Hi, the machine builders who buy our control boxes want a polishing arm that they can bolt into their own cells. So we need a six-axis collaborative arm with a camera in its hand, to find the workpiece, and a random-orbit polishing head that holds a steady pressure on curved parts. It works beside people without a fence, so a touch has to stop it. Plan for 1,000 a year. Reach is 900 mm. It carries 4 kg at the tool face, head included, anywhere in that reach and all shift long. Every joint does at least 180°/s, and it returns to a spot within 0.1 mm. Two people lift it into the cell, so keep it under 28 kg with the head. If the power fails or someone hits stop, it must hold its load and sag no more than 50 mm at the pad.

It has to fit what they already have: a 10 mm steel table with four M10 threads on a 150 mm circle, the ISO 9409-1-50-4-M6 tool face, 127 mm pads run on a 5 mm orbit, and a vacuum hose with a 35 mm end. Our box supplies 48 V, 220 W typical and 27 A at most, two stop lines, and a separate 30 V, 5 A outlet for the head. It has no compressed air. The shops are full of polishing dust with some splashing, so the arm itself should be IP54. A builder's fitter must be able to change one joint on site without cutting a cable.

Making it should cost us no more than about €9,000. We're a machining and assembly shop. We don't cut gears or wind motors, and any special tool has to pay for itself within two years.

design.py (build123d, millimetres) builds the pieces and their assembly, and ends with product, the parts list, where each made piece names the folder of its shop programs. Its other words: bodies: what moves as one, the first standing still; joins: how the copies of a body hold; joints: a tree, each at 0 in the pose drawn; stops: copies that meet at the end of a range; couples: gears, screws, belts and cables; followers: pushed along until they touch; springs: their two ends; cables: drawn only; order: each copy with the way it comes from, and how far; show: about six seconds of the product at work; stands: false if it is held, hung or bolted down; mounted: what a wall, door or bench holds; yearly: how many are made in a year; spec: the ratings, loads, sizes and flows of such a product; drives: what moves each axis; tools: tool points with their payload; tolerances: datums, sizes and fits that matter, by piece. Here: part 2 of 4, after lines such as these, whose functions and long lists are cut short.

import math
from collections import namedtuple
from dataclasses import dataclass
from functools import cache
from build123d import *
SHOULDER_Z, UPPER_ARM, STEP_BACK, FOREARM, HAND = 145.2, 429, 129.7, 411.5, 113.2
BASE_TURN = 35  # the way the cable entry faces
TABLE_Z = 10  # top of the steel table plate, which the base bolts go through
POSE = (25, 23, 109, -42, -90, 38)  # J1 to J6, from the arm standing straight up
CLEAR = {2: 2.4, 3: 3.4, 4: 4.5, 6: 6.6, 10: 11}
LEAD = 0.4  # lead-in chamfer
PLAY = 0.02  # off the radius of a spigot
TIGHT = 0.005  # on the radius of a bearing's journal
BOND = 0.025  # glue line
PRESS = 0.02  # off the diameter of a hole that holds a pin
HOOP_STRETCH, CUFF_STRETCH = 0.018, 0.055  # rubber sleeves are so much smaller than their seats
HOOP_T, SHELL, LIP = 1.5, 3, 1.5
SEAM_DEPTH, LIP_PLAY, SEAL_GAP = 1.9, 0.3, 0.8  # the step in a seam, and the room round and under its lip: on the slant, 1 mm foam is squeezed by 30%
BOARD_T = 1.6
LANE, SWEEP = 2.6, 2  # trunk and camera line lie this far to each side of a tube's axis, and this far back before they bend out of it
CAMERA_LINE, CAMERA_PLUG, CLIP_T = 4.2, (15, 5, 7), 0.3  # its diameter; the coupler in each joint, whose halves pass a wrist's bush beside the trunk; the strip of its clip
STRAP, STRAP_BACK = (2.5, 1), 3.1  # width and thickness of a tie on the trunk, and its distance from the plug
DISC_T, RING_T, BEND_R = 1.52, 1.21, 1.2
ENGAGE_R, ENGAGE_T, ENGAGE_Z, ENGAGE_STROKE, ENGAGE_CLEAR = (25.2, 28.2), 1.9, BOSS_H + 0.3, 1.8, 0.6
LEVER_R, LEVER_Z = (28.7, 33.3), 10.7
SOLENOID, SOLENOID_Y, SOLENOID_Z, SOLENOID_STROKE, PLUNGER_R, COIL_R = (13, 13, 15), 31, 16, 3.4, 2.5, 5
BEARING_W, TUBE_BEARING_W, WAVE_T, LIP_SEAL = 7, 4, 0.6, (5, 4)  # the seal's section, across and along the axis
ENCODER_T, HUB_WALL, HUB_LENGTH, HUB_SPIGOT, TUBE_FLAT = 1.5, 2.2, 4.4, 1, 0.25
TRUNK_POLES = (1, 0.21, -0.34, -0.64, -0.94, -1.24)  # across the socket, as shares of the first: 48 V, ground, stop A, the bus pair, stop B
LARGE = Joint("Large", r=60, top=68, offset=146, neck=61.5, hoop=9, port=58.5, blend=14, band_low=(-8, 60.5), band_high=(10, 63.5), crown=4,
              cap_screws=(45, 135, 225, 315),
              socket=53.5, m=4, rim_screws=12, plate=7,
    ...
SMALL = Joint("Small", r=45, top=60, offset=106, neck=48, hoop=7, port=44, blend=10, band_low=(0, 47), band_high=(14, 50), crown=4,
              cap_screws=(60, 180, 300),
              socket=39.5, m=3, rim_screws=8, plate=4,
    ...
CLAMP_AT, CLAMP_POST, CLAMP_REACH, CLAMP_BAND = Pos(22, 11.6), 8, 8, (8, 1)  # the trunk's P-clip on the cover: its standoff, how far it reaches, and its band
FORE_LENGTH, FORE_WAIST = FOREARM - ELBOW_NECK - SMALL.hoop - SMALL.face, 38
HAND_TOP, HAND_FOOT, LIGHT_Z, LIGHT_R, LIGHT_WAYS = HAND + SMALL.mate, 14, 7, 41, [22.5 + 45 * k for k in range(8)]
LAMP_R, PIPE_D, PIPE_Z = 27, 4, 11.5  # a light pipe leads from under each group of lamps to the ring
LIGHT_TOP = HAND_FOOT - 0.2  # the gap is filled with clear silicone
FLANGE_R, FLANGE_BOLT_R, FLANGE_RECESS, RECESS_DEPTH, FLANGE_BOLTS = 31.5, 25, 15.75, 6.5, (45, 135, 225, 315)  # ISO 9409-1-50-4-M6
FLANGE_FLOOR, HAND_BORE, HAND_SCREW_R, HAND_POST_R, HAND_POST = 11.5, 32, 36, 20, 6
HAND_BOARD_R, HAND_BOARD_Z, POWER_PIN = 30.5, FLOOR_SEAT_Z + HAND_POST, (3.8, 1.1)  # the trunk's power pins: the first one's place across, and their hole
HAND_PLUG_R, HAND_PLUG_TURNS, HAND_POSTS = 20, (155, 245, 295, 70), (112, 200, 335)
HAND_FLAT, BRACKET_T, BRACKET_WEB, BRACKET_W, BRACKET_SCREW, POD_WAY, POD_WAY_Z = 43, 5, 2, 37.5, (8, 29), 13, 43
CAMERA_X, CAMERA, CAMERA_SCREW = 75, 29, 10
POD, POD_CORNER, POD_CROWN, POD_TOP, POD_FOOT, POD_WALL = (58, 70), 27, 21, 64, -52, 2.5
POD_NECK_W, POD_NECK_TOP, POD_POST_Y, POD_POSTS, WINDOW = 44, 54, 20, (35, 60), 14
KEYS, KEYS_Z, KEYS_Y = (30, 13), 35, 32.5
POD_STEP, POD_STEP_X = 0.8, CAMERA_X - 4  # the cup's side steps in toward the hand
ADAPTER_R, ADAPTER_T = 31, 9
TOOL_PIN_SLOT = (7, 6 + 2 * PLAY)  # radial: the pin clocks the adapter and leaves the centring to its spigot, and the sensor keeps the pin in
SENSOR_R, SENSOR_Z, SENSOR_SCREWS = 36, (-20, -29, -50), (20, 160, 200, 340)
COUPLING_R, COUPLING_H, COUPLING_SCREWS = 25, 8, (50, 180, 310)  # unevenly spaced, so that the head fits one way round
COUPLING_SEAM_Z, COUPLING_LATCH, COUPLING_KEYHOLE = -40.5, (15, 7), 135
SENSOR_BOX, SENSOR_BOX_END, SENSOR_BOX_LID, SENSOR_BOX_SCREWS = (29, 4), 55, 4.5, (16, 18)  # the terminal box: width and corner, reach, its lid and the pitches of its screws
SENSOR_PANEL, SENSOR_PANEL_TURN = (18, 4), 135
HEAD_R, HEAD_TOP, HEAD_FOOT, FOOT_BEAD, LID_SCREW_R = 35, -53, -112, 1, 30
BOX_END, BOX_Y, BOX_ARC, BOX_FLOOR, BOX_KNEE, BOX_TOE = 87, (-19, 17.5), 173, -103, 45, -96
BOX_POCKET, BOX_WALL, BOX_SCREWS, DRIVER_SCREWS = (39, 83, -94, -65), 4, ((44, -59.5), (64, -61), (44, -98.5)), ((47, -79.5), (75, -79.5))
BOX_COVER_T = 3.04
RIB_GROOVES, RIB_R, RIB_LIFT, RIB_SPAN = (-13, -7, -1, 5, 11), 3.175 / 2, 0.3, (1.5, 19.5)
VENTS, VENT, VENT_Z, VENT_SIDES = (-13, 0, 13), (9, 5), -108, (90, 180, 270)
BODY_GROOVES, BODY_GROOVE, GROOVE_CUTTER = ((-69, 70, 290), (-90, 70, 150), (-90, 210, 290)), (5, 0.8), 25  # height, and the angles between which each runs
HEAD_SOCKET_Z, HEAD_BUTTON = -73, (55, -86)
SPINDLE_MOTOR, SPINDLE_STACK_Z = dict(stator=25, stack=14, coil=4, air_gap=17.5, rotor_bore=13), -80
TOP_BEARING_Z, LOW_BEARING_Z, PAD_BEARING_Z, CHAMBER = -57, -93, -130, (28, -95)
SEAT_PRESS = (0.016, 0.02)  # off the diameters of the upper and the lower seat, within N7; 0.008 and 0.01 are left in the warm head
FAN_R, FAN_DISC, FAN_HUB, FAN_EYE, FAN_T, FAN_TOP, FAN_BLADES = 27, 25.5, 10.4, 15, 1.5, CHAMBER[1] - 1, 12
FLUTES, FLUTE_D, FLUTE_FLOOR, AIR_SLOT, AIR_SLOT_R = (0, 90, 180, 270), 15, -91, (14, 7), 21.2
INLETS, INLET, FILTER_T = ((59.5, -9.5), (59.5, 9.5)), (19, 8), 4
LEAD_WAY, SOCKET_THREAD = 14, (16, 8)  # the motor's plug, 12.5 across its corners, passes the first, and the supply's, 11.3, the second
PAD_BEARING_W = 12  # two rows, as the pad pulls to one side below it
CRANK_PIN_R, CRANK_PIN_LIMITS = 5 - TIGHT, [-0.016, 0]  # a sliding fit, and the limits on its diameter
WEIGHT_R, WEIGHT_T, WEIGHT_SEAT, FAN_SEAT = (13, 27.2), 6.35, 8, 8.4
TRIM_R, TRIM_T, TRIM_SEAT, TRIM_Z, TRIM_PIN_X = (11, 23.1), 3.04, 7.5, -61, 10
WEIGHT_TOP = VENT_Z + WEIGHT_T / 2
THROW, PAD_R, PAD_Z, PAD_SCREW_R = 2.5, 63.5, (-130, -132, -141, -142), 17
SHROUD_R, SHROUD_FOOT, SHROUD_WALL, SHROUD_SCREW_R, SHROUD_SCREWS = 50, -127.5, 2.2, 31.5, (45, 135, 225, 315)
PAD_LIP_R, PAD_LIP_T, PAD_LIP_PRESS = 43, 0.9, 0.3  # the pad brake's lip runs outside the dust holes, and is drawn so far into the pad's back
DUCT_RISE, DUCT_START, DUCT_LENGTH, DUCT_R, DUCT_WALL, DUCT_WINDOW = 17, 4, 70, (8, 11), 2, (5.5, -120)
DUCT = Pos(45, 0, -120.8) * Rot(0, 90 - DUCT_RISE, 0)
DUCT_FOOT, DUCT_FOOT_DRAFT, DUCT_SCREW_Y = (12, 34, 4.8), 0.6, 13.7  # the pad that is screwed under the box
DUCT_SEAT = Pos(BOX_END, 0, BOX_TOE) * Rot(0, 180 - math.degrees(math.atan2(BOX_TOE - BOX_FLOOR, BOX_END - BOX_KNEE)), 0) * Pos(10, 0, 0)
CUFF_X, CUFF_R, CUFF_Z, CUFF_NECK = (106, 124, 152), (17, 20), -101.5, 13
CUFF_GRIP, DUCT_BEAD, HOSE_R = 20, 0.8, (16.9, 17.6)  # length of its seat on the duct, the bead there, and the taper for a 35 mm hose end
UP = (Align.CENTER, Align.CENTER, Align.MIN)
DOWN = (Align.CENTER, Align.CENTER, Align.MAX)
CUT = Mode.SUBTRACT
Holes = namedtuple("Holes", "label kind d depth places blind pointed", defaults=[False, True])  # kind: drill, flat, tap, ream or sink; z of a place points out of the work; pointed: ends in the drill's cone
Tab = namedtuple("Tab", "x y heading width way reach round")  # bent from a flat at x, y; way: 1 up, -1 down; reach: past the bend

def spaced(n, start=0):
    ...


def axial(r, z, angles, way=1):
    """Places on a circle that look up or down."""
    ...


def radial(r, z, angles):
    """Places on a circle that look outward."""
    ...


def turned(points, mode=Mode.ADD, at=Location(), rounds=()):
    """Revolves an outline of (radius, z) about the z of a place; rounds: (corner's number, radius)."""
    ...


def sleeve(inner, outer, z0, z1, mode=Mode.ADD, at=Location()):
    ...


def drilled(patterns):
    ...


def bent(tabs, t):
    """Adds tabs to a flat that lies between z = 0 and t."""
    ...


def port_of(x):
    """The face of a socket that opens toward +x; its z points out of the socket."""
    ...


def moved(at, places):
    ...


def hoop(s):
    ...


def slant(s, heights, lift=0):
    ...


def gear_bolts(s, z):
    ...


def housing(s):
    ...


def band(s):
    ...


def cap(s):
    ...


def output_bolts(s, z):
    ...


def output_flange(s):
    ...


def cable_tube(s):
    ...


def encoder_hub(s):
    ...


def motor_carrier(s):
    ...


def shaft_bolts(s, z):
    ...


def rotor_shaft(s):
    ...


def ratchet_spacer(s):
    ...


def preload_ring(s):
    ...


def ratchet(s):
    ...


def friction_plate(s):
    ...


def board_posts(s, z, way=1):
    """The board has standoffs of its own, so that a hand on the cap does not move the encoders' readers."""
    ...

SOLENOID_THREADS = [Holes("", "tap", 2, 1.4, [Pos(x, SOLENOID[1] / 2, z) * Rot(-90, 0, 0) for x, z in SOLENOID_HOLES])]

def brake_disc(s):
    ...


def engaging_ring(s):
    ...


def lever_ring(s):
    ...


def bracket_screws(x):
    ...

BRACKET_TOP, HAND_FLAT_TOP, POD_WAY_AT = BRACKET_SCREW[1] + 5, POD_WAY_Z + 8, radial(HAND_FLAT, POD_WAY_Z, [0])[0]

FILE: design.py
def make_light_ring():
    with BuildPart() as part:
        turned([(LIGHT_R + 0.1, LIGHT_Z), (LIGHT_R + 2, LIGHT_Z), (SMALL.r - 0.3, LIGHT_Z + 3), (SMALL.r - 0.2, LIGHT_TOP), (LIGHT_R + 0.6, LIGHT_TOP)])
    return part.part


def hand_board_flat():
    with BuildSketch() as flat:
        Circle(HAND_BOARD_R)
        with Locations(*axial(HAND_POST_R, 0, HAND_POSTS)):
            Circle(1.6, mode=CUT)
    return flat.sketch


def make_hand_board():
    with BuildPart() as part:
        extrude(hand_board_flat(), BOARD_T)
        with Locations(*[(0, LANE + share * POWER_PIN[0]) for share in TRUNK_POLES[:2]]):
            Hole(POWER_PIN[1] / 2)
    return part.part


HAND_PLATE_TAB = Tab(-SMALL.trunk / 2 - DISC_T - BEND_R, LANE, 0, SMALL.trunk, -1, STRAP[0] + 0.9, False)


def hand_plate_flat():
    """A bar between two posts, with a tongue whose end is bent down beside the trunk."""
    a, b = (p.position for p in axial(HAND_POST_R, 0, HAND_POSTS[:2]))
    with BuildSketch() as flat:
        SlotCenterPoint((a + b) / 2, a, 8)
        with Locations((HAND_PLATE_TAB.x, HAND_PLATE_TAB.y)):
            Rectangle(10, HAND_PLATE_TAB.width, align=(Align.MAX, Align.CENTER))
        fillet(flat.vertices().sort_by_distance((-10, LANE, 0))[:2], 1.5)
        with Locations(a, b):
            Circle(1.6, mode=CUT)
    return flat.sketch


def make_hand_cable_plate():
    with BuildPart() as part:
        extrude(hand_plate_flat(), DISC_T)
        bent([HAND_PLATE_TAB], DISC_T)
    return part.part


POD_POSTS_AT = [Pos(CAMERA_X, y, 0) for y in (POD_POST_Y, -POD_POST_Y)]
CAMERA_SCREWS = [Pos(CAMERA_X + x, y, 0) for x in (CAMERA_SCREW, -CAMERA_SCREW) for y in (CAMERA_SCREW, -CAMERA_SCREW)]
KEY_PLACES = [Pos(CAMERA_X, 0, 0) * p for p in radial(KEYS_Y, KEYS_Z, (90, 270))]
BRACKET_HOLES = [Holes("heads and standoffs", "flat", 7, BRACKET_T - BRACKET_WEB, moved(Pos(0, 0, BRACKET_T), POD_POSTS_AT + CAMERA_SCREWS)),
                 Holes("screws and studs", "drill", CLEAR[3], BRACKET_WEB, moved(Pos(0, 0, BRACKET_WEB), POD_POSTS_AT + CAMERA_SCREWS)),
                 Holes("camera's plug", "flat", 16, BRACKET_T + 0.3, [Pos(CAMERA_X, 0, BRACKET_T)]),
                 Holes("bracket screws", "drill", CLEAR[4], BRACKET_T, moved(Pos(0, 0, -HAND_FOOT), bracket_screws(HAND_FLAT + BRACKET_T)))]
HOOD_POST_Z = HAND_FOOT + BRACKET_WEB + POD_POSTS[0]
HOOD_HOLES = [Holes("standoffs", "tap", 3, 7, [at * Pos(0, 0, HOOD_POST_Z) * Rot(180, 0, 0) for at in POD_POSTS_AT], True)]


def bracket_plan():
    """It fills the hood and its neck, and lies against the hand."""
    with BuildSketch() as hand:
        Circle(SMALL.r + 0.3)
        Rectangle(2 * HAND_FLAT, 100, mode=Mode.INTERSECT)
    with BuildSketch() as plan:
        Rectangle(CAMERA_X, BRACKET_W, align=(Align.MIN, Align.CENTER))
        with Locations((CAMERA_X, 0)):
            RectangleRounded(POD[0] - 2 * POD_WALL - 0.8, 2 * KEYS_Y - 4, POD_CORNER - 3.5)
        fillet(plan.vertices().filter_by_position(Axis.X, HAND_FLAT, CAMERA_X - 15), 7)
        add(hand.sketch, mode=CUT)
        fillet(plan.vertices().filter_by_position(Axis.X, HAND_FLAT - 0.1, HAND_FLAT + 0.1), 7)
    return plan.sketch


def make_camera_bracket():
    with BuildPart() as part:
        extrude(bracket_plan(), BRACKET_TOP - HAND_FOOT)
        with Locations((HAND_FLAT + BRACKET_T, 0, BRACKET_T)):
            Box(100, 100, 30, align=(Align.MIN, Align.CENTER, Align.MIN), mode=CUT)
        drilled(BRACKET_HOLES)
    return part.part


def pod_plan(inset, z=HAND_FOOT):
    with BuildSketch(Plane.XY.offset(z)) as plan:
        with Locations((CAMERA_X, 0)):
            RectangleRounded(POD[0] - 2 * inset, POD[1] - 2 * inset, POD_CORNER - inset)
    return plan.sketch


def hood_form(inset):
    """The upper half of the camera pod as a solid, with the neck that reaches to the hand."""
    with BuildPart() as part:
        extrude(pod_plan(inset), POD_TOP - HAND_FOOT - inset, taper=1.5)
        fillet(part.faces().sort_by(Axis.Z)[-1].edges(), POD_CROWN - inset)
        with BuildSketch(Plane.YZ.offset(HAND_BORE - inset)) as neck:
            with Locations((0, HAND_FOOT)):
                Trapezoid(POD_NECK_W - 2 * inset, POD_NECK_TOP - HAND_FOOT - inset, 88.5, align=(Align.CENTER, Align.MIN))
            fillet(neck.vertices().group_by(Axis.Y)[-1], 10 - inset)
        extrude(amount=CAMERA_X - HAND_BORE)
    return part.part


def saddle():
    return [(0, HAND_FOOT - 5), (SMALL.r + 0.05, HAND_FOOT - 5), (SMALL.r + 0.7, POD_TOP), (0, POD_TOP)]


def key_pocket(place, out):
    """The recess and window of a two-key switch."""
    with BuildPart() as part:
        with BuildSketch(Plane(place)):
            SlotOverall(KEYS[0] + 0.4, KEYS[1] + 0.4)
        extrude(amount=out)
        with BuildSketch(Plane(place)):
            SlotOverall(KEYS[0] - 4, KEYS[1] - 4)
        extrude(amount=-2.6)
    return part.part


def hood_room():
    with BuildPart() as part:
        add(hood_form(POD_WALL))
        for side in (1, -1):
            with BuildSketch(Plane.XY.offset(HAND_FOOT)):
                with Locations((CAMERA_X, side * (KEYS_Y + 3.5))):
                    Rectangle(KEYS[1] + 10, 10)
            extrude(amount=POD_TOP, taper=-1, mode=CUT)
        for at in POD_POSTS_AT:
            turned([(1.1, HOOD_POST_Z), (3.1, HOOD_POST_Z), (3.4, POD_TOP), (0, POD_TOP), (0, HOOD_POST_Z + 8.3), (1, HOOD_POST_Z + 8.3)], CUT, at)
    return part.part


def hood_moulding():
    with BuildPart() as part:
        add(hood_form(0))
        add(hood_room(), mode=CUT)
        with BuildSketch(Plane.XY.offset(HAND_FOOT)):
            add(pod_plan(1.35, 0))
            add(pod_plan(POD_WALL, 0), mode=CUT)
            Rectangle(2 * CAMERA_X, POD_NECK_W, mode=CUT)
        extrude(amount=0.1 - LIP)
        turned(saddle(), CUT)
        for place in KEY_PLACES:
            add(key_pocket(place, 5), mode=CUT)
        sleeve(0, 4.1, POD_TOP - POD_WALL, POD_TOP, CUT, Pos(CAMERA_X, 0, 0))
    return part.part


def make_pod_hood():
    with BuildPart() as part:
        add(hood_moulding())
        drilled(HOOD_HOLES)
    return part.part


def pod_cup_form(inset, floor=None):
    with BuildPart() as part:
        extrude(pod_plan(inset), POD_FOOT - HAND_FOOT + (inset if floor is None else floor), taper=2.5)
        fillet(part.faces().sort_by(Axis.Z)[0].edges(), 4 - inset)
    return part.part


def make_pod_cup():
    seat = HAND_FOOT - POD_POSTS[1]
    with BuildPart() as part:
        add(pod_cup_form(0))
        with Locations((POD_STEP_X, 0, HAND_FOOT - 2 * LIP)):
            Box(POD[0], 2 * POD[1], 2 * POD[1], align=(Align.MAX, Align.CENTER, Align.MAX), mode=CUT)
        add(pod_cup_form(POD_STEP, 0))
        add(pod_cup_form(POD_WALL), mode=CUT)
        for y in (-8, 0, 8):  # ribs that bear on the bracket
            for down, inset, size in ((0, 5, (7, 1.5)), (HAND_FOOT - POD_FOOT - 1.5, 6.7, (5, 2.7))):
                with BuildSketch(Plane.XY.offset(HAND_FOOT - down)):
                    with Locations((CAMERA_X + POD[0] / 2 - inset, y)):
                        Rectangle(*size)
            loft()
        with BuildSketch(Plane.XY.offset(HAND_FOOT)):
            add(pod_plan(1.25, 0))
            add(pod_plan(POD_WALL + 0.3, 0), mode=CUT)
        extrude(amount=-LIP, mode=CUT)
        for at in POD_POSTS_AT:
            turned([(0, POD_FOOT + 1), (5.2, POD_FOOT + 1), (5, seat), (0, seat)], at=at)
            turned([(0, POD_FOOT), (3.4, POD_FOOT), (3.2, seat - 2), (1.7, seat - 2), (1.7, seat), (0, seat)], CUT, at)
        turned([(0, POD_FOOT), (WINDOW + 0.1, POD_FOOT), (WINDOW + 0.1, POD_FOOT + 1.1), (WINDOW - 1.5, POD_FOOT + 1.1), (WINDOW - 1.5, seat), (0, seat)], CUT, Pos(CAMERA_X, 0, 0))
    return part.part


# ---------------------------------------------------------------- polishing head
def adapter_outline():
    spigot, outer = FLANGE_RECESS - PLAY, ADAPTER_R - PLAY
    return [(11, -ADAPTER_T), (outer - LEAD, -ADAPTER_T), (outer, LEAD - ADAPTER_T), (outer, 0), (spigot, 0), (spigot, 4 - LEAD), (spigot - LEAD, 4), (11, 4)]


def adapter_holes():
    return [Holes("screw heads", "flat", 10.5, 6.2, axial(FLANGE_BOLT_R, -ADAPTER_T, FLANGE_BOLTS, -1)),
            Holes("tool screws", "drill", CLEAR[6], ADAPTER_T - 6.2, axial(FLANGE_BOLT_R, 6.2 - ADAPTER_T, FLANGE_BOLTS, -1)),
            Holes("sensor screws", "tap", 4, 7, radial(ADAPTER_R, -5, SENSOR_SCREWS), True)]


def adapter_slot():
    with BuildSketch() as slot:
        with Locations((FLANGE_BOLT_R, 0)):
            SlotOverall(*TOOL_PIN_SLOT)
    return slot.sketch


def make_sensor_adapter():
    with BuildPart() as part:
        turned(adapter_outline())
        drilled(adapter_holes())
        extrude(adapter_slot(), -ADAPTER_T, mode=CUT)
    return part.part


def head_lid_outline():
    face, plug, spigot, floor = SENSOR_Z[2], SPINDLE_MOTOR["stator"], COUPLING_R - PLAY, TOP_BEARING_Z + 6
    top, seat = face + COUPLING_H - 0.3, 12 - SEAT_PRESS[0] / 2
    return [(12 + LEAD, TOP_BEARING_Z), (plug - LEAD, TOP_BEARING_Z), (plug, TOP_BEARING_Z + LEAD), (plug, HEAD_TOP), (HEAD_R, HEAD_TOP), (HEAD_R, face), (spigot, face),
            (spigot, top - LEAD), (spigot - LEAD, top), (10, top), (10, floor), (seat, floor), (seat, TOP_BEARING_Z + LEAD)]


def head_lid_holes():
    return [Holes("lid screws", "sink", CLEAR[3], SENSOR_Z[2] - HEAD_TOP, axial(LID_SCREW_R, SENSOR_Z[2], spaced(4, 45))),
            Holes("coupling screws", "tap", 4, 7, radial(COUPLING_R, SENSOR_Z[2] + COUPLING_H / 2, COUPLING_SCREWS), True)]


def make_head_lid():
    with BuildPart() as part:
        turned(head_lid_outline())
        drilled(head_lid_holes())
    return part.part


def head_plan():
    with BuildSketch() as plan:
        Circle(HEAD_R)
        with Locations((0, BOX_Y[0])):
            Rectangle(BOX_END, BOX_Y[1] - BOX_Y[0], align=(Align.MIN, Align.MIN))
        fillet(plan.vertices().filter_by_position(Axis.X, 1, HEAD_R), 10)
        fillet(plan.vertices().group_by(Axis.X)[-1], 4)
    return plan.sketch


def head_side():
    """The head from the side: the top of the driver's box falls in an arc, and its floor rises over the duct."""
    with BuildSketch() as side:
        with BuildLine():
            brow = (BOX_END, HEAD_TOP - BOX_ARC + math.sqrt(BOX_ARC ** 2 - (BOX_END - HEAD_R) ** 2))
            RadiusArc((HEAD_R, HEAD_TOP), brow, BOX_ARC)
            Polyline(brow, (BOX_END, BOX_TOE), (BOX_KNEE, BOX_FLOOR), (-HEAD_R - 1, BOX_FLOOR), (-HEAD_R - 1, HEAD_TOP), (HEAD_R, HEAD_TOP))
        make_face()
    return side.sketch


def head_bores():
    """Radius and floor of each step, from the top: stator, end winding, bearing, shaft."""
    stator = SPINDLE_MOTOR["stator"]
    return [(stator + BOND, SPINDLE_STACK_Z), (stator - 1.2, LOW_BEARING_Z + 7), (15 - SEAT_PRESS[1] / 2, LOW_BEARING_Z), (13, CHAMBER[1])]


def head_mouths():
    """Radius and height of the lead-ins for the stator and the lower bearing."""
    (stator, _), (_, floor), (seat, _), _ = head_bores()
    return [(stator, HEAD_TOP), (seat, floor)]


def side_places(points, y):
    return [Pos(x, y, z) * Rot(math.copysign(90, -y), 0, 0) for x, z in points]


def duct_screws(z):
    return [DUCT_SEAT * Pos(0, side * DUCT_SCREW_Y, z) for side in (1, -1)]


def head_holes():
    return [Holes("lid screws", "tap", 3, 8, axial(LID_SCREW_R, HEAD_TOP, spaced(4, 45)), True),
            Holes("shroud screws", "tap", 3, 7, axial(SHROUD_SCREW_R, HEAD_FOOT, SHROUD_SCREWS, -1), True),
            Holes("cover screws", "tap", 3, 7.5, side_places(BOX_SCREWS, BOX_Y[1]), True),
            Holes("button", "tap", 8, 4, side_places([HEAD_BUTTON], BOX_Y[0])),
            Holes("duct screws", "tap", 3, 4.2, duct_screws(0)),
            Holes("socket", "tap", SOCKET_THREAD[0], SOCKET_THREAD[1] + 0.5, radial(BOX_END, HEAD_SOCKET_Z, [0])),
            Holes("lead way", "drill", LEAD_WAY, 17, radial(BOX_POCKET[0] + 5, HEAD_SOCKET_Z, [0]), True)]


RIB_AXIS = Pos(HEAD_R, 0, HEAD_TOP - BOX_ARC)


def box_pocket():
    x0, x1, z0, z1 = BOX_POCKET
    with BuildSketch(Plane.XZ.offset(-BOX_Y[1])) as pocket:
        with Locations(((x0 + x1) / 2, (z0 + z1) / 2)):
            RectangleRounded(x1 - x0, z1 - z0, 7)
    return pocket.sketch


def make_head_body():
    with BuildPart() as part:
        with BuildSketch(Plane.XY.offset(HEAD_FOOT)):
            add(head_plan())
        extrude(amount=HEAD_TOP - HEAD_FOOT)
        with BuildSketch(Plane.XZ):
            add(head_side())
        extrude(amount=HEAD_R + 1, both=True, mode=Mode.INTERSECT)
        sleeve(0, HEAD_R, HEAD_FOOT, BOX_FLOOR)
        sleeve(0, HEAD_R + FOOT_BEAD, HEAD_FOOT, HEAD_FOOT + FOOT_BEAD)
        for radius, floor in head_bores():
            sleeve(0, radius, floor, HEAD_TOP, CUT)
        for radius, z in head_mouths():
            turned([(0, z - 2 * LEAD), (radius, z - 2 * LEAD), (radius + 2 * LEAD, z), (0, z)], CUT)
        sleeve(0, CHAMBER[0], HEAD_FOOT, CHAMBER[1], CUT)
        with Locations(*axial(SPINDLE_MOTOR["stator"], FLUTE_FLOOR, FLUTES)):
            Cylinder(FLUTE_D / 2, HEAD_TOP - FLUTE_FLOOR, align=UP, mode=CUT)
        with BuildSketch(Plane.XY.offset(CHAMBER[1])):
            with Locations(*axial(AIR_SLOT_R, 0, FLUTES)):
                SlotOverall(*AIR_SLOT, rotation=90)
        extrude(amount=FLUTE_FLOOR + 1 - CHAMBER[1], mode=CUT)
        with BuildSketch(Plane.XY.offset(BOX_FLOOR)):
            with Locations(*INLETS):
                SlotOverall(*INLET)
        extrude(amount=BOX_POCKET[2] + 1 - BOX_FLOOR, mode=CUT)
        extrude(box_pocket(), BOX_Y[1] - BOX_Y[0] - BOX_WALL, mode=CUT)
        for side in VENT_SIDES:
            with BuildSketch(Plane.YZ.rotated((0, 0, side))):
                with Locations(*[(x, VENT_Z) for x in VENTS]):
                    SlotOverall(*VENT)
            extrude(amount=HEAD_R + 1, mode=CUT)
        for z, first, last in BODY_GROOVES:
            with BuildSketch(Plane.XY.offset(z)):
                with BuildLine(mode=Mode.PRIVATE):
                    path = CenterArc((0, 0), HEAD_R - BODY_GROOVE[1] + GROOVE_CUTTER / 2, first, last - first)
                SlotArc(path, GROOVE_CUTTER)
            extrude(amount=BODY_GROOVE[0], dir=(0, 0, 1), mode=CUT)
        for y in RIB_GROOVES:
            start = RIB_AXIS * Rot(0, RIB_SPAN[0], 0) * Pos(0, y, BOX_ARC + RIB_LIFT)
            with BuildSketch(Plane(start * Plane.YZ.location)):
                Circle(RIB_R)
            revolve(axis=RIB_AXIS.y_axis, revolution_arc=RIB_SPAN[1] - RIB_SPAN[0], mode=CUT)
            with Locations(start * Rot(0, -90, 0)):
                Sphere(RIB_R, arc_size1=0, align=UP, mode=CUT)
        drilled(head_holes())
    return part.part


def box_cover_flat():
    with BuildSketch() as flat:
        add(head_side())
        with Locations((HEAD_R + 2, 0)):
            Rectangle(BOX_END - HEAD_R - 5, 300, align=(Align.MIN, Align.CENTER), mode=Mode.INTERSECT)
    return flat.sketch


BOX_COVER_HOLES = [Holes("cover screws", "sink", CLEAR[3], BOX_COVER_T, [Pos(*at) * Rot(180, 0, 0) for at in BOX_SCREWS + DRIVER_SCREWS])]


def make_head_cover():
    with BuildPart() as part:
        extrude(box_cover_flat(), BOX_COVER_T, dir=(0, 0, 1))
        drilled(BOX_COVER_HOLES)
    return part.part


def spindle_outline():
    """A wave washer between its lower shoulder and the lower bearing holds it up against the upper one, which takes the pad's thrust."""
    top, rotor, seat, shoulder = TOP_BEARING_Z + 6, SPINDLE_MOTOR["rotor_bore"] - 0.015, SPINDLE_STACK_Z - 2, LOW_BEARING_Z + 7 + WAVE_T
    return [(0, top), (6 - LEAD, top), (6 - TIGHT, top - LEAD), (6 - TIGHT, TOP_BEARING_Z), (TRIM_SEAT, TOP_BEARING_Z), (TRIM_SEAT, TRIM_Z), (rotor - LEAD, TRIM_Z),
            (rotor, TRIM_Z - LEAD), (rotor, seat), (14, seat), (14, seat - 2), (10.2, seat - 2), (10.2, shoulder), (8.5 - TIGHT, shoulder), (8.5 - TIGHT, LOW_BEARING_Z),
            (FAN_SEAT, LOW_BEARING_Z - 1), (FAN_SEAT, WEIGHT_TOP), (WEIGHT_SEAT - 0.01, WEIGHT_TOP), (WEIGHT_SEAT - 0.01, PAD_BEARING_Z + 0.2), (0, PAD_BEARING_Z + 0.2)]


CRANK_STEPS = ((7, PAD_BEARING_Z + PAD_BEARING_W + 1), (CRANK_PIN_R, PAD_BEARING_Z + PAD_BEARING_W))  # radius about the crank pin, and the z that it reaches
SPINDLE_FLAT = (WEIGHT_SEAT - 0.4, FAN_TOP)
SPINDLE_HOLES = [Holes("bearing screw", "tap", 4, 8, [Pos(THROW, 0, PAD_BEARING_Z + 0.2) * Rot(180, 0, 0)], True),
                 Holes("trim pin", "ream", 3 - PRESS, 5, [Pos(TRIM_PIN_X, 0, TRIM_Z)], True)]


def make_eccentric_shaft():
    with BuildPart() as part:
        turned(spindle_outline())
        for radius, z in CRANK_STEPS:
            sleeve(radius, 15, PAD_BEARING_Z - 1, z, CUT, Pos(THROW, 0, 0))
        with Locations((SPINDLE_FLAT[0], 0, SPINDLE_FLAT[1])):
            Box(2, 10, FAN_TOP - PAD_BEARING_Z, align=(Align.MIN, Align.CENTER, Align.MAX), mode=CUT)
        drilled(SPINDLE_HOLES)
    return part.part


def make_head_fan():
    """The shaft's flat drives it, and it lies between that flat's end and the counterweight."""
    high = FAN_TOP - WEIGHT_TOP
    with BuildPart() as part:
        turned([(0, 0), (FAN_DISC, 0), (FAN_DISC - 0.1, FAN_T), (FAN_HUB + 0.1, FAN_T), (FAN_HUB, high), (0, high)], rounds=[(3, 0.8)])
        with BuildSketch():
            with PolarLocations(FAN_EYE, FAN_BLADES):
                Rectangle(FAN_R - FAN_EYE, FAN_T, align=(Align.MIN, Align.CENTER))
        extrude(amount=high, taper=1)
        with BuildSketch():
            Circle(FAN_SEAT + BOND)
            with Locations((SPINDLE_FLAT[0] + BOND, 0)):
                Rectangle(2, 2 * FAN_SEAT, align=(Align.MIN, Align.CENTER), mode=CUT)
        extrude(amount=high, taper=-0.6, mode=CUT)
    return part.part


def weight_flat(hub, reach):
    with BuildSketch() as flat:
        Circle(reach)
        Rectangle(60, 60, align=(Align.MIN, Align.CENTER), mode=CUT)
        Circle(hub)
        fillet(flat.vertices().filter_by_position(Axis.X, -0.1, 0.1), 2)
    return flat.sketch


WEIGHT_HOLES = [Holes("set screw", "tap", 4, 6, radial(WEIGHT_R[0], WEIGHT_T / 2, [0])), Holes("shaft", "ream", 2 * WEIGHT_SEAT, WEIGHT_T, [Pos(0, 0, WEIGHT_T)])]


def make_counterweight():
    with BuildPart() as part:
        extrude(weight_flat(*WEIGHT_R), WEIGHT_T)
        drilled(WEIGHT_HOLES)
    return part.part


def trim_flat():
    with BuildSketch() as flat:
        add(weight_flat(*TRIM_R))
        Circle(TRIM_SEAT + 0.1, mode=CUT)
        with Locations((-TRIM_PIN_X / 2, 0)):
            SlotCenterToCenter(TRIM_PIN_X, 3.3, mode=CUT)
    return flat.sketch


def make_trim_weight():
    with BuildPart() as part:
        extrude(trim_flat(), TRIM_T)
    return part.part


def pad_hub_outline():
    """It hangs on the bearing by its lip; the pad's plate holds the outer ring from below."""
    foot, lip, seat = PAD_Z[0], PAD_BEARING_Z + PAD_BEARING_W, 13 - PRESS / 2
    return [(seat + LEAD, foot), (21 - LEAD, foot), (21, foot + LEAD), (21, lip + 1.5 - LEAD), (21 - LEAD, lip + 1.5), (11.2, lip + 1.5), (11.2, lip), (seat, lip), (seat, foot + LEAD)]


PAD_HUB_HOLES = [Holes("pad screws", "tap", 4, 7.5, axial(PAD_SCREW_R, PAD_Z[0], spaced(4), -1), True)]


def make_pad_hub():
    with BuildPart() as part:
        turned(pad_hub_outline())
        drilled(PAD_HUB_HOLES)
    return part.part


def bowl(inset, mode=Mode.ADD, at=Location()):
    outline = [(0, SHROUD_FOOT), (SHROUD_R - inset, SHROUD_FOOT), (SHROUD_R - inset - 0.4, HEAD_FOOT - inset), (0, HEAD_FOOT - inset)]
    return turned(outline, mode, at * Rot(0, 0, 180), [(2, 6 - inset)])


def duct_window(reach, mode=Mode.ADD):
    return sleeve(0, DUCT_WINDOW[0], SHROUD_R - 9, reach, mode, radial(0, DUCT_WINDOW[1], [0])[0])


def make_shroud():
    with BuildPart() as part:
        bowl(0)
        bowl(SHROUD_WALL, CUT)
        duct_window(SHROUD_R + 1, CUT)
        sleeve(0, WEIGHT_SEAT + 0.4, HEAD_FOOT - 3, HEAD_FOOT, CUT)
        with Locations(*axial(SHROUD_SCREW_R, HEAD_FOOT, SHROUD_SCREWS)):
            Hole(CLEAR[3] / 2, 3)
    return part.part


def pad_brake_outline():
    """A collar that is pushed into the shroud up to its flange, and a lip that rubs on the pad: it seals the shroud and keeps a lifted pad from racing."""
    seat, top, under, tip = SHROUD_R - SHROUD_WALL + 0.2, SHROUD_FOOT + 1.9, SHROUD_FOOT - PAD_LIP_T, PAD_Z[0] - PAD_LIP_PRESS
    return [(PAD_LIP_R, tip), (PAD_LIP_R + 1.1, tip), (seat - 1.3, top - 1.1), (seat - 1.2, under), (SHROUD_R - 0.3, under), (SHROUD_R - 0.3, SHROUD_FOOT), (seat, SHROUD_FOOT),
            (seat, top - LEAD), (seat - LEAD, top), (seat - 1.6, top)]


def make_pad_brake():
    with BuildPart() as part:
        turned(pad_brake_outline())
    return part.part


def cuff_seat(r):
    """The duct's end, with a bead that is steep at its back."""
    return [(r, DUCT_LENGTH - CUFF_GRIP), (r, DUCT_LENGTH - 6), (r + DUCT_BEAD, DUCT_LENGTH - 5.5), (r + DUCT_BEAD, DUCT_LENGTH - 4), (r, DUCT_LENGTH - 1), (r, DUCT_LENGTH), (0, DUCT_LENGTH)]


def duct_bore(past, mode=Mode.ADD):
    near, far = (r - DUCT_WALL for r in DUCT_R)
    return turned([(0, -2), (near - 1, -2), (far - 0.3, DUCT_LENGTH - CUFF_GRIP), (far, DUCT_LENGTH), (far, DUCT_LENGTH + past), (0, DUCT_LENGTH + past)], mode)

def make_dust_duct():
    """A tapered tube with a saddle, which is bonded to the shroud, and a web and a foot under the box."""
    near, far = DUCT_R
    with BuildPart() as part:
        with BuildSketch(Plane.XY.offset(-5)):
            SlotOverall(34, 12, rotation=90)
        extrude(amount=20, taper=2)
        bowl(-DUCT_WALL, Mode.INTERSECT, DUCT.inverse())
        turned([(0, 0), (near - 1.5, 0), (near - 1.5, DUCT_START), (near, DUCT_START), *cuff_seat(far)])
        seat, (long, wide, high) = DUCT.inverse() * DUCT_SEAT, DUCT_FOOT
        with BuildSketch(Plane(seat * Plane.XZ.location)):
            Rectangle(long, high, align=(Align.CENTER, Align.MIN))
        extrude(amount=wide / 2, both=True, taper=DUCT_FOOT_DRAFT)
        with BuildSketch(Plane(seat)):
            with PolarLocations(DUCT_SCREW_Y + 3, 2, 90):
                SlotCenterToCenter(6, CLEAR[3])
        extrude(amount=high, mode=CUT)
        with BuildSketch(Plane(seat * Plane.XZ.location)):
            Polygon((0, 0.3), (24, 0.3), (24, 9), (0, 6), align=None)
        extrude(amount=DUCT_WALL / 2, both=True)
        bowl(0, CUT, DUCT.inverse())
        duct_bore(1, CUT)
    return part.part


def cuff_rooms(past):
    """The slanted socket, with a groove for the duct's bead, and the 35 mm socket for a vacuum hose."""
    axis, (_, step, end) = Pos(0, 0, CUFF_Z) * Rot(0, 90, 0), CUFF_X
    with BuildPart() as inlet:
        bore, mouth = round(DUCT_R[1] * (1 - CUFF_STRETCH), 1), DUCT_LENGTH - CUFF_GRIP - past - 1
        turned([(0, mouth), (bore, mouth), *cuff_seat(bore)[1:]], at=DUCT)
    with BuildPart() as outlet:
        turned([(0, step - 18), (8, step - 18), (9.5, step - 12), (14.3, step - 8), (14.7, step + 0.5), (HOSE_R[0], step + 2.5), (HOSE_R[1], end),
                (HOSE_R[1], end + past + 1), (0, end + past + 1)], at=axis)
    return inlet.part, outlet.part


def cuff_form():
    (start, step, end), (small, large) = CUFF_X, CUFF_R
    with BuildPart() as part:
        turned([(0, start), (small - 1, start), (small, step - 1), (large - 0.3, step + 1), (large, end), (0, end)], at=Pos(0, 0, CUFF_Z) * Rot(0, 90, 0), rounds=[(1, 1), (3, 2), (4, 1)])
        sleeve(0, CUFF_NECK, DUCT_LENGTH - CUFF_GRIP, DUCT_LENGTH, at=DUCT)
    return part.part


def make_hose_cuff():
    with BuildPart() as part:
        add(cuff_form())
        for room in cuff_rooms(0):
            add(room, mode=CUT)
    return part.part


# ---------------------------------------------------------------- drive board
def board_flat(s):
    """Notched for the motor's leads, the cables and their ties, the solenoid and the cap's standoffs. Its sockets are surface-mounted: no pin stands out over the encoder rings."""
    with BuildSketch() as flat:
        Circle(s.board_post + 3.6)
        with PolarLocations(s.carrier + 8.5, 1, s.lead_out):
            RectangleRounded(20, 9, 1, mode=CUT)
        with Locations((s.ties[1] - STRAP[0] / 2 - 0.5, (LANE + s.camera_y) / 2)):
            RectangleRounded(30, LANE - s.camera_y + 8, 1, align=(Align.MIN, Align.CENTER), mode=CUT)
        with Locations((s.ties[0] - STRAP[0] / 2 - 0.5, LANE)):
            RectangleRounded(s.bend, s.trunk + 2, 1, align=(Align.MIN, Align.CENTER), mode=CUT)
        with Locations((0, SOLENOID_Y + s.brake - SOLENOID[1] / 2 - 1)):
            RectangleRounded(SOLENOID[0] + 2, 24, 1, align=(Align.CENTER, Align.MIN), mode=CUT)
        with Locations(*axial(s.post + 4, 0, s.cap_screws)):
            SlotCenterToCenter(8, 7.6, mode=CUT)
        Circle(s.tube + 1, mode=CUT)
        with Locations(*board_posts(s, 0)):
            Circle(1.6, mode=CUT)
    return flat.sketch


def drive_board(s):
    with BuildPart() as part:
        extrude(board_flat(s), BOARD_T)
    return part.part


def plug_places(s):
    """Where each lead leaves its plug, along the place's x: trunk through the tube, trunk through the port, motor, brake."""
    return [*(Pos(x - STRAP_BACK, LANE, s.board_top) for x in s.ties),
            Rot(0, 0, s.lead_out) * Pos(s.carrier - 5, 0, s.board_top), Pos(0, SOLENOID_Y + s.brake - SOLENOID[1] / 2 - 4.5, s.board_top) * Rot(0, 0, 90)]


def clip_place(s):
    """The two lengths of the camera line meet in a coupler, which this clip holds and keeps from turning."""
    return [Pos(s.brow - CAMERA_PLUG[0] / 2, s.camera_y, s.board_top)]


def plate_posts(s, z):
    return board_posts(s, z)[:2]


def tie_places(s):
    return [Pos(x, LANE, s.trunk_z) for x in s.ties]


def cable_plate_flat(s):
    """A bridge between two of the board's posts. Each trunk is tied under one of its arms, so that twist and pull end there and not in the plug."""
    right, left = (p.position for p in plate_posts(s, 0))
    slot, web = (STRAP[0] + 0.3, STRAP[1] + 0.6), 1.6
    tip = LANE - s.trunk / 2 - slot[1] - web
    with BuildSketch() as flat:
        SlotCenterPoint((right + left) / 2, right, 7)
        with Locations(*[(x, tip) for x in s.ties]):
            RectangleRounded(slot[0] + 2 * web, right.Y - tip, 1.5, align=(Align.CENTER, Align.MIN))
        fillet([v for v in flat.vertices() if abs(v.Y - right.Y + 4) < 0.01 and abs(v.X) < right.X - 0.1], 2)
        with Locations(*[(x, LANE + side * (s.trunk + slot[1]) / 2) for x in s.ties for side in (1, -1)]):
            RectangleRounded(*slot, 0.15, mode=CUT)
        with Locations(right, left):
            Circle(1.6, mode=CUT)
    return flat.sketch


def cable_plate(s):
    with BuildPart() as part:
        extrude(cable_plate_flat(s), DISC_T)
    return part.part


def reader_places(s):
    """Under the board: one over the motor's encoder ring, and two facing each other over the output's, whose mean is free of run-out."""
    return [*axial(s.journal + 4.5, s.board_z, [120], -1), *axial(s.tube + 4.5, s.board_z, (120, 300), -1)]


# ---------------------------------------------------------------- the made pieces of the two joint sizes
def make_large_housing():
    return housing(LARGE)


def make_small_housing():
    return housing(SMALL)


def make_large_band():
    return band(LARGE)


def make_small_band():
    return band(SMALL)


def make_large_cap():
    return cap(LARGE)


def make_small_cap():
    return cap(SMALL)


def make_large_hoop():
    return hoop(LARGE)


def make_small_hoop():
    return hoop(SMALL)


def make_large_output_flange():
    return output_flange(LARGE)


def make_small_output_flange():
    return output_flange(SMALL)


def make_large_cable_tube():
    return cable_tube(LARGE)


def make_small_cable_tube():
    return cable_tube(SMALL)


def make_large_encoder_hub():
    return encoder_hub(LARGE)


def make_small_encoder_hub():
    return encoder_hub(SMALL)


def make_large_motor_carrier():
    return motor_carrier(LARGE)


def make_small_motor_carrier():
    return motor_carrier(SMALL)


def make_large_rotor_shaft():
    return rotor_shaft(LARGE)


def make_small_rotor_shaft():
    return rotor_shaft(SMALL)


def make_large_ratchet_spacer():
    return ratchet_spacer(LARGE)


def make_small_ratchet_spacer():
    return ratchet_spacer(SMALL)


def make_large_preload_ring():
    return preload_ring(LARGE)


def make_small_preload_ring():
    return preload_ring(SMALL)


def make_large_ratchet():
    return ratchet(LARGE)


def make_small_ratchet():
    return ratchet(SMALL)


def make_large_friction_plate():
    return friction_plate(LARGE)


def make_small_friction_plate():
    return friction_plate(SMALL)


def make_large_brake_disc():
    return brake_disc(LARGE)


def make_small_brake_disc():
    return brake_disc(SMALL)


def make_large_engaging_ring():
    return engaging_ring(LARGE)


def make_small_engaging_ring():
    return engaging_ring(SMALL)


def make_large_lever_ring():
    return lever_ring(LARGE)


def make_small_lever_ring():
    return lever_ring(SMALL)


def make_large_drive_board():
    return drive_board(LARGE)


def make_small_drive_board():
    return drive_board(SMALL)


def make_large_cable_plate():
    return cable_plate(LARGE)


def make_small_cable_plate():
    return cable_plate(SMALL)


# Two springs give 1 N engaged, four times the weight of the two rings, and 2.2 N released. The solenoid meets 0.7 N at the start of its stroke and 1.35 N at the end;
# with its coil at 100 C it still gives 1.16 and 2.3 N.
BRAKE_SPRING = dict(wire=0.3, outer=4.2, active_coils=4, free_length=7, fitted_length=ENGAGE_Z - DISC_T, ends="closed")


def make_brake_spring():
    return ring(BRAKE_SPRING["outer"] / 2 - BRAKE_SPRING["wire"], BRAKE_SPRING["outer"] / 2, BRAKE_SPRING["fitted_length"])


# ---------------------------------------------------------------- bought parts
HEADS = {"ISO4762": {2: (3.8, 2, 1.5), 3: (5.5, 3, 2.5), 4: (7, 4, 3), 6: (10, 6, 5), 10: (16, 10, 8)},  # head's diameter and height, key
         "ISO7380": {3: (5.7, 1.65, 2), 4: (7.6, 2.2, 2.5)}, "ISO10642": {3: (6.72, 0, 2)}, "ISO4026": {2: (2, 0, 0.9), 4: (4, 0, 2)}, "DIN965": {3: (5.6, 0, 2), 4: (7.5, 0, 2.5)}}


def ring(inner, outer, height, z=0):
    with BuildPart() as part:
        sleeve(inner, outer, z, z + height)
    return part.part


def clutch_ring(s, height):
    return ring(s.journal + 0.2, s.lining, height)


def lathed(points, hexagon=None):
    """A round part; hexagon: (across flats, from z, height)."""
    with BuildPart() as part:
        turned(points)
        if hexagon:
            with BuildSketch(Plane.XY.offset(hexagon[1])):
                RegularPolygon(hexagon[0] / 2, 6, major_radius=False, rotation=30)
            extrude(amount=hexagon[2])
    return part.part


@cache
def screw(standard, m, length):
    d, high, key = HEADS[standard][m]
    head = {"ISO4762": [(m / 2, 0), (d / 2, 0), (d / 2, 0.9 * high), (0.45 * d, high)], "ISO7380": [(m / 2, 0), (d / 2, 0), (d / 2, 0.2 * high), (0.4 * d, 0.7 * high), (0.25 * d, high)],
            "ISO10642": [(m / 2, (m - d) / 2), (d / 2, 0)], "ISO4026": [(m / 2, 0)], "DIN965": [(m / 2, -m / 2 - 0.2), (d / 2, d / 2 - m - 0.2), (d / 2, 0)]}[standard]
    with BuildPart() as part:
        turned([(0, -length), (0.38 * m, -length), (m / 2, 0.12 * m - length), *head, (0, high)])
        with BuildSketch(Plane.XY.offset(high)):
            RegularPolygon(key / 2, 6, major_radius=False)
        extrude(amount=-0.4 * m, mode=CUT)
    return part.part


@cache
def dowel(d, length):
    return lathed([(0, 0), (0.4 * d, 0), (d / 2, 0.1 * d), (d / 2, length - 0.1 * d), (0.4 * d, length), (0, length)])


def standoff_depth(length):
    return min(6, length - 1)


@cache
def standoff(length):
    with BuildPart() as part:
        add(lathed([(0, -6), (1.5, -6), (1.5, 0), (0, 0)], (5.5, 0, length)))
        sleeve(0, 1.5, length - standoff_depth(length), length, CUT)
    return part.part


def reducer_case(s):
    with BuildPart() as part:
        nose, back, hole = s.out_z + 3, s.seat + s.gear_depth, s.gear_shaft + 0.45
        turned([(s.output + 0.45, nose), (s.gear_body - 0.8, nose), (s.gear_body, nose + 1.5), (s.gear_body, s.seat - s.gear_flange_t), (s.gear_flange, s.seat - s.gear_flange_t), (s.gear_flange, s.seat),
                (s.gear_body, s.seat), (s.gear_body, back - 0.8), (s.gear_body - 0.8, back), (hole, back), (hole, s.seat - 2), (s.output + 0.45, s.seat - 2)])
        drilled([Holes("", "drill", s.m + 0.5, s.gear_flange_t, gear_bolts(s, s.seat - s.gear_flange_t))])
    return part.part


def reducer_threads(s):
    return [Holes("output", "tap", s.m, 1.5 * s.m, output_bolts(s, s.out_z))], [Holes("input", "tap", 3, 4.5, shaft_bolts(s, s.in_z))]


def reducer_output(s):
    with BuildPart() as part:
        sleeve(s.gear_shaft + 0.45, s.output, s.out_z, s.seat - 2.3)
        drilled(reducer_threads(s)[0])
    return part.part


def reducer_input(s):
    with BuildPart() as part:
        sleeve(s.gear_bore, s.gear_shaft, s.out_z - 1, s.in_z)
        sleeve(s.gear_shaft, s.input, s.seat + s.gear_depth + 0.4, s.in_z)
        drilled(reducer_threads(s)[1])
    return part.part


def motor(stator, stack, coil, air_gap, rotor_bore, **_):
    """Lamination stack, windings and rotor of a frameless motor with 18 slots and 20 poles."""
    with BuildPart() as iron:
        sleeve(air_gap, stator, 0, stack)
        with PolarLocations(air_gap, 18):
            Box(2.4, 1.2, stack, align=UP, mode=CUT)
    with BuildPart() as copper:
        for z, way in ((0, -1), (stack, 1)):
            turned([(air_gap + 1.3, z), (stator - 2.2, z), (stator - 2.2, z + 0.7 * way * coil), (stator - 3.5, z + way * coil), (air_gap + 2.6, z + way * coil), (air_gap + 1.3, z + 0.7 * way * coil)])
    with BuildPart() as magnets:
        sleeve(rotor_bore, air_gap - 0.6, -2, stack + 2)
        with PolarLocations(air_gap - 0.6, 20):
            Box(3, 0.5, 3 * stack + 4, mode=CUT)
    return iron.part, copper.part, magnets.part


def bearing(bore, outer, width):
    """Inner ring with the row of balls, and outer ring with its raceway, by radii."""
    def side(edge, play):
        land, ball = bore + 0.27 * (outer - bore) + play, 0.21 * (outer - bore)
        row = [(land + r * ball, width / 2 + z * (ball + play)) for r, z in ((0, -1), (0.6, -1), (1, -0.4), (1, 0.4), (0.6, 1), (0, 1))]
        return lathed([(edge, 0), (land, 0), *row, (land, width), (edge, width)])

    return side(bore, 0), side(outer, 0.03)


def lip_seal(s):
    """Pressed into the output flange. Its greased lip runs on the reducer's ground steel nose, and is drawn 0.3 into it."""
    lip, (across, high) = s.gear_body - 0.3, LIP_SEAL
    outer = s.gear_body + across + 0.1
    return lathed([(lip + 2, 0), (outer - 0.5, 0), (outer, 0.5), (outer, high), (outer - 1.3, high), (outer - 1.3, 1.2), (lip + 2.3, 1.2), (lip + 0.8, high - 0.3), (lip, high - 0.8)])


def seam_seal(s, heights):
    """A foam strip on the step of a seam, drawn as squeezed."""
    with BuildPart() as part:
        sleeve(s.r - 2.9, s.r - 1.4, -30, s.top + 30)
        split(bisect_by=slant(s, heights, -SEAM_DEPTH))
        split(bisect_by=slant(s, heights, SEAL_GAP - SEAM_DEPTH), keep=Keep.BOTTOM)
    return part.part


def nut():
    with BuildPart() as part:
        with BuildSketch():
            RegularPolygon(2.75, 6, major_radius=False)
        extrude(amount=2.4)
        turned([(1.5, 0), (2.75, 0), (3.3, 0.44), (3.3, 1.96), (2.75, 2.4), (1.5, 2.4)], Mode.INTERSECT)
    return part.part


def bush(r, length=4):
    """A nylon bush that lines the mouth of a bore of this radius."""
    return lathed([(r - 0.7, -length), (r - 0.3, -length), (r - 0.1, 1 - length), (r - 0.1, 0), (r + 0.9, 0), (r + 0.9, 1), (r - 0.1, 1), (r - 0.7, 0.4)])


def bush_places(s):
    return [Pos(0, 0, s.encoder_z + ENCODER_T), Pos(0, 0, s.mate - s.hoop - 3) * Rot(180, 0, 0)]


def solenoid():
    """Frame, coil and plunger, drawn switched on."""
    wide, deep, high = SOLENOID
    with BuildPart() as frame:
        Box(wide, deep, high, align=UP)
        with Locations((0, -1.4, 1)):
            Box(wide, deep, high - 2, align=UP, mode=CUT)
        Hole(1.05)
        drilled(SOLENOID_THREADS)
    tip, back = LEVER_Z + RING_T - SOLENOID_Z, high - 1 - SOLENOID_STROKE
    return frame.part, ring(PLUNGER_R + 0.05, COIL_R, high - 2, 1), lathed([(0, tip), (0.3, tip), (1, tip + 0.5), (1, 1), (PLUNGER_R, 1), (PLUNGER_R, back), (0, back)])


def connector(size):
    """A board's socket and the keyed plug in it; the lead leaves at the origin, toward +x."""
    long, wide, high = size
    with BuildPart() as plug:
        Box(0.4 * long, wide, high - 0.4, align=(Align.MAX, Align.CENTER, Align.CENTER))
        with BuildSketch(Plane.YZ):
            Trapezoid(wide - 1.6, high - 1.6, 70)
        extrude(amount=-0.8 * long)
    with BuildPart() as socket:
        with Locations((-0.7 * long, 0, 0)):
            Box(0.6 * long, wide, high)
        add(plug.part, mode=CUT)
    return Pos(0, 0, high / 2) * socket.part, Pos(0, 0, high / 2) * plug.part


def camera_coupler():
    """The socket on the length from the port and the keyed plug on the length from the tube, as they lie in their clip."""
    long, wide, high = CAMERA_PLUG
    with BuildPart() as plug:
        with Locations((-long / 2, 0, CLIP_T)):
            Box(0.4 * long, wide, high, align=(Align.MIN, Align.CENTER, Align.MIN))
        with BuildSketch(Plane.YZ.offset(-long / 2)):
            with Locations((0, CLIP_T + high / 2)):
                Trapezoid(high - 1.6, wide - 2, 70, rotation=90)
        extrude(amount=0.7 * long)
    with BuildPart() as socket:
        with Locations((long / 2, 0, CLIP_T)):
            Box(0.6 * long, wide, high, align=(Align.MAX, Align.CENTER, Align.MIN))
        add(plug.part, mode=CUT)
    return socket.part, plug.part


def cable_clip():
    _, wide, high = CAMERA_PLUG
    with BuildPart() as part:
        with BuildSketch(Plane.YZ):
            Rectangle(wide + 2 * CLIP_T, high + CLIP_T + 0.6, align=(Align.CENTER, Align.MIN))
            with Locations((0, CLIP_T)):
                Rectangle(wide, high, align=(Align.CENTER, Align.MIN), mode=CUT)
            with Locations((0, CLIP_T + high + 0.3)):
                Trapezoid(wide, 0.6, 63, rotation=180, mode=CUT)
        extrude(amount=4, both=True)
    return part.part


def trunk_tie(s):
    """Drawn tight round a trunk that runs along x, and round the sheet that lies on it."""
    r, (wide, thick) = s.trunk / 2, STRAP
    with BuildPart() as part:
        with BuildSketch(Plane.YZ):
            for grow, mode in ((thick, Mode.ADD), (0, CUT)):
                Circle(r + grow, mode=mode)
                Rectangle(2 * (r + grow), r + DISC_T + grow, align=(Align.CENTER, Align.MIN), mode=mode)
        extrude(amount=wide / 2, both=True)
        with Locations((0, r, 0)):
            Box(wide + 2, 3.6, 3.4, align=(Align.CENTER, Align.MIN, Align.CENTER))
    return part.part


def p_clip():
    """Its screw hole is at the origin; drawn shut on the trunk."""
    r, (wide, thick) = LARGE.trunk / 2, CLAMP_BAND
    with BuildPart() as part:
        with BuildSketch(Plane.YZ):
            with Locations((-CLAMP_REACH, 0)):
                Rectangle(CLAMP_REACH + wide / 2, 2 * thick, align=(Align.MIN, Align.MIN))
            with Locations((-CLAMP_REACH, r + thick)):
                Circle(r + thick)
                Circle(r, mode=CUT)
        extrude(amount=wide / 2, both=True)
        Hole(1.6)
    return part.part


def air_filter():
    """It is pushed into an inlet from outside, and pulled out to be washed."""
    with BuildPart() as part:
        with BuildSketch():
            SlotOverall(INLET[0] + 0.6, INLET[1] + 0.6)
        extrude(amount=-FILTER_T)
    return part.part


def ring_terminal():
    with BuildPart() as part:
        with BuildSketch():
            Circle(3.3)
            Rectangle(5.3, 3.4, align=(Align.MIN, Align.CENTER))
            Circle(1.6, mode=CUT)
        extrude(amount=0.8)
        sleeve(1.3, 2, 4.7, 9.5, at=radial(0, 2.05, [0])[0])
    return part.part


def light_pipe():
    """A clear rod along x, whose slanted end turns the light that falls on it from above."""
    with BuildPart() as part:
        sleeve(0, PIPE_D / 2, 0.3 - PIPE_D / 2, LIGHT_R - LAMP_R - 0.1, at=Rot(0, 90, 0))
        split(bisect_by=Plane((0, 0, 0), z_dir=(1, 0, 1)))
    return part.part


def plug_ring():
    with BuildPart() as part:
        turned([(6, 7), (7, 7), (7.5, 8), (7.5, 20), (6, 21), (6, 23), (0, 23), (0, 14), (6, 14)])
        with Locations(*axial(7.7, 9, spaced(16))):
            Cylinder(0.7, 10, align=UP, mode=CUT)
    return part.part


def chip():
    with BuildPart() as part:
        Box(4, 4, 1, align=UP)
    return part.part


def key_switch():
    with BuildPart() as part:
        with BuildSketch():
            SlotOverall(*KEYS)
        extrude(amount=2)
        with BuildSketch():
            SlotOverall(KEYS[0] - 4.3, KEYS[1] - 4.3)
        extrude(amount=-5)
        with BuildSketch(Plane.XY.offset(2)):
            SlotOverall(*KEYS)
            SlotOverall(KEYS[0] - 2, KEYS[1] - 2, mode=CUT)
        extrude(amount=0.7)
        for x in (-8, 8):
            turned([(0, 2), (4.5, 2), (4.5, 2.4), (3, 3), (0, 3)], at=Pos(x, 0, 0))
    return part.part


CAMERA_THREADS = [Holes("", "tap", 3, 5, CAMERA_SCREWS)]
DRIVER_THREADS = [Holes("", "tap", 3, 6.5, side_places(DRIVER_SCREWS, BOX_Y[1]))]


def camera():
    with BuildPart() as part:
        with Locations((CAMERA_X, 0, 0)):
            Box(CAMERA, CAMERA, 30, align=DOWN)
            Box(7, 12, 9, align=UP)
        turned([(0, -30), (10, -30), (10, -56), (WINDOW, -56), (WINDOW, -61), (8, -61), (7, -59), (0, -59)], at=Pos(CAMERA_X, 0, 0))
        drilled(CAMERA_THREADS)
    return part.part


def head_driver():
    x0, x1, z0, z1 = BOX_POCKET
    with BuildPart() as part:
        with Locations(((x0 + x1) / 2, BOX_Y[1] - 4.5, (z0 + z1) / 2)):
            Box(x1 - x0 - 6, 9, z1 - z0 - 5)
        drilled(DRIVER_THREADS)
    return part.part


SENSOR_SEATS = radial(SENSOR_R - 2.4, -5, SENSOR_SCREWS)
COUPLING_SEATS = radial(COUPLING_R + 2.5, SENSOR_Z[2] + COUPLING_H / 2, COUPLING_SCREWS)
SENSOR_PLUG = Rot(0, 0, 18) * Pos(HEAD_R + 0.5, 0, -41)
SENSOR_PLUG_END = Pos(12, 0, 0) * Rot(0, 40, 0) * Pos(0, 0, 20)


def force_sensor():
    """Base with its terminal box, boot, tool coupling and angled plug."""
    base, boot, face = SENSOR_Z
    with BuildPart() as top:
        turned([(0, -ADAPTER_T), (ADAPTER_R, -ADAPTER_T), (ADAPTER_R, -0.5), (SENSOR_R, -0.5), (SENSOR_R, base + 1), (SENSOR_R - 1, base), (0, base)])
        with BuildSketch(Plane.XY.offset(-0.5)):
            RectangleRounded(SENSOR_BOX[0], SENSOR_BOX_END, SENSOR_BOX[1], align=(Align.CENTER, Align.MIN))
            Circle(SENSOR_R - 1.5, mode=CUT)
        extrude(amount=boot + 1)
        lid = Plane((0, SENSOR_BOX_END, boot / 2), (1, 0, 0), (0, 1, 0))
        with BuildSketch(lid.offset(-SENSOR_BOX_LID)):
            Rectangle(SENSOR_BOX[0] + 1, -boot)
            Rectangle(SENSOR_BOX[0] - 0.8, -boot - 1.8, mode=CUT)
        extrude(amount=-0.4, mode=CUT)
        with BuildSketch(lid):
            with GridLocations(*SENSOR_BOX_SCREWS, 2, 2):
                Circle(2.6)
                Circle(2.2, mode=CUT)
                RegularPolygon(1.15, 6)
        extrude(amount=-1.5, mode=CUT)
        with Locations(*axial(SENSOR_R - 1.5, 0, [SENSOR_PANEL_TURN])):
            Box(3, *SENSOR_PANEL, align=(Align.MIN, Align.CENTER, Align.MAX), mode=CUT)
        drilled([Holes("", "flat", 8, 3, [p * Pos(0, 0, 3) for p in SENSOR_SEATS]), Holes("", "drill", CLEAR[4], 4, SENSOR_SEATS)])
    with BuildPart() as coupling:
        turned([(0, boot), (HEAD_R - 0.5, boot), (HEAD_R + 0.5, boot - 1), (HEAD_R + 0.5, face), (COUPLING_R, face), (COUPLING_R, face + COUPLING_H), (0, face + COUPLING_H)])
        drilled([Holes("", "flat", 7.7, 9, [p * Pos(0, 0, 9) for p in COUPLING_SEATS]), Holes("", "drill", CLEAR[4], 4, COUPLING_SEATS),
                 Holes("", "flat", 4.5, 6, radial(HEAD_R + 0.5, (COUPLING_SEAM_Z + face) / 2, [COUPLING_KEYHOLE]))])
        sleeve(HEAD_R, HEAD_R + 1, COUPLING_SEAM_Z, COUPLING_SEAM_Z + 0.4, CUT)
        with BuildSketch(Plane.XZ.offset(HEAD_R - 1.5)):
            with Locations((0, COUPLING_SEAM_Z - COUPLING_LATCH[1] / 2)):
                Rectangle(COUPLING_LATCH[0] + 1.2, COUPLING_LATCH[1] + 1.2)
                Rectangle(*COUPLING_LATCH, mode=CUT)
        extrude(amount=3, mode=CUT)
        sleeve(0, 5, -2, 0, at=SENSOR_PLUG * Rot(0, 90, 0))
    with BuildPart() as plug:
        sleeve(0, 5, 0, 12, at=Rot(0, 90, 0))
        with Locations((12, 0, 0)):
            Sphere(7)
        turned([(0, -20), (6.5, -20), (4, 0), (0, 0)], at=SENSOR_PLUG_END)
    return top.part, ring(0, SENSOR_R - 2, base - boot, boot), coupling.part, SENSOR_PLUG * plug.part


def pad():
    """Backing plate, foam and abrasive disc, with dust holes."""
    top, plate, foam, face = PAD_Z
    layers = []
    for outline, hole in (([(11, top), (PAD_R - 9.5, top), (PAD_R - 8.5, plate), (11, plate)], CLEAR[4]), ([(6, plate), (PAD_R - 8, plate), (PAD_R - 1.5, foam), (6, foam)], 9),
                          ([(0, foam), (PAD_R, foam), (PAD_R, face), (0, face)], 9)):
        with BuildPart() as layer:
            turned(outline)
            drilled([Holes("", "drill", hole, 20, axial(PAD_SCREW_R, top, spaced(4))), Holes("", "drill", 9, 20, axial(35, top, spaced(6, 30)))])
        layers.append(layer.part)
    return layers


TIE_Z, TIE_TURN = 178, -73
TIE_R = FORE_WAIST + (SMALL.port + 0.5 - FORE_WAIST) * (2 * (TIE_Z + 2.4) / FORE_LENGTH - 1) ** 2


def cable_tie():
    """Drawn round the forearm and the sensor's cable."""
    with BuildPart() as part:
        with BuildSketch():
            for grow, mode in ((1.3, Mode.ADD), (0, CUT)):
                Circle(TIE_R + grow, mode=mode)
                with Locations((TIE_R + 0.5, 0)):
                    RectangleRounded(12 + 2 * grow, 11 + 2 * grow, 3 + grow, mode=mode)
            with PolarLocations(TIE_R + 3.5, 1, -135):
                Rectangle(5.5, 8)
        extrude(amount=2.4, both=True)
    return part.part


# ---------------------------------------------------------------- places
BASE_AT = Pos(0, 0, TABLE_Z) * Rot(0, 0, BASE_TURN)
OUT1 = BASE_AT * Pos(0, 0, SHOULDER_Z)
J1 = OUT1 * Rot(0, 0, 90 + POSE[0])
OUT2 = J1 * port_of(LARGE.offset)
J2 = OUT2 * Rot(0, 0, -POSE[1])
J3 = J2 * Pos(UPPER_ARM, 0, 0) * Rot(0, 0, 180)
OUT3 = J3 * Rot(0, 0, 180 - POSE[2])
ELBOW_AT = OUT3 * Pos(0, 0, -STEP_BACK)
J4 = ELBOW_AT * Pos(FOREARM, 0, 0) * Rot(0, 180, 0)
OUT4 = J4 * Rot(0, 0, POSE[3])
J5 = OUT4 * port_of(SMALL.offset).inverse()
OUT5 = J5 * Rot(0, 0, POSE[4])
J6 = OUT5 * port_of(SMALL.offset).inverse()
OUT6 = J6 * Rot(0, 0, 180 + POSE[5])
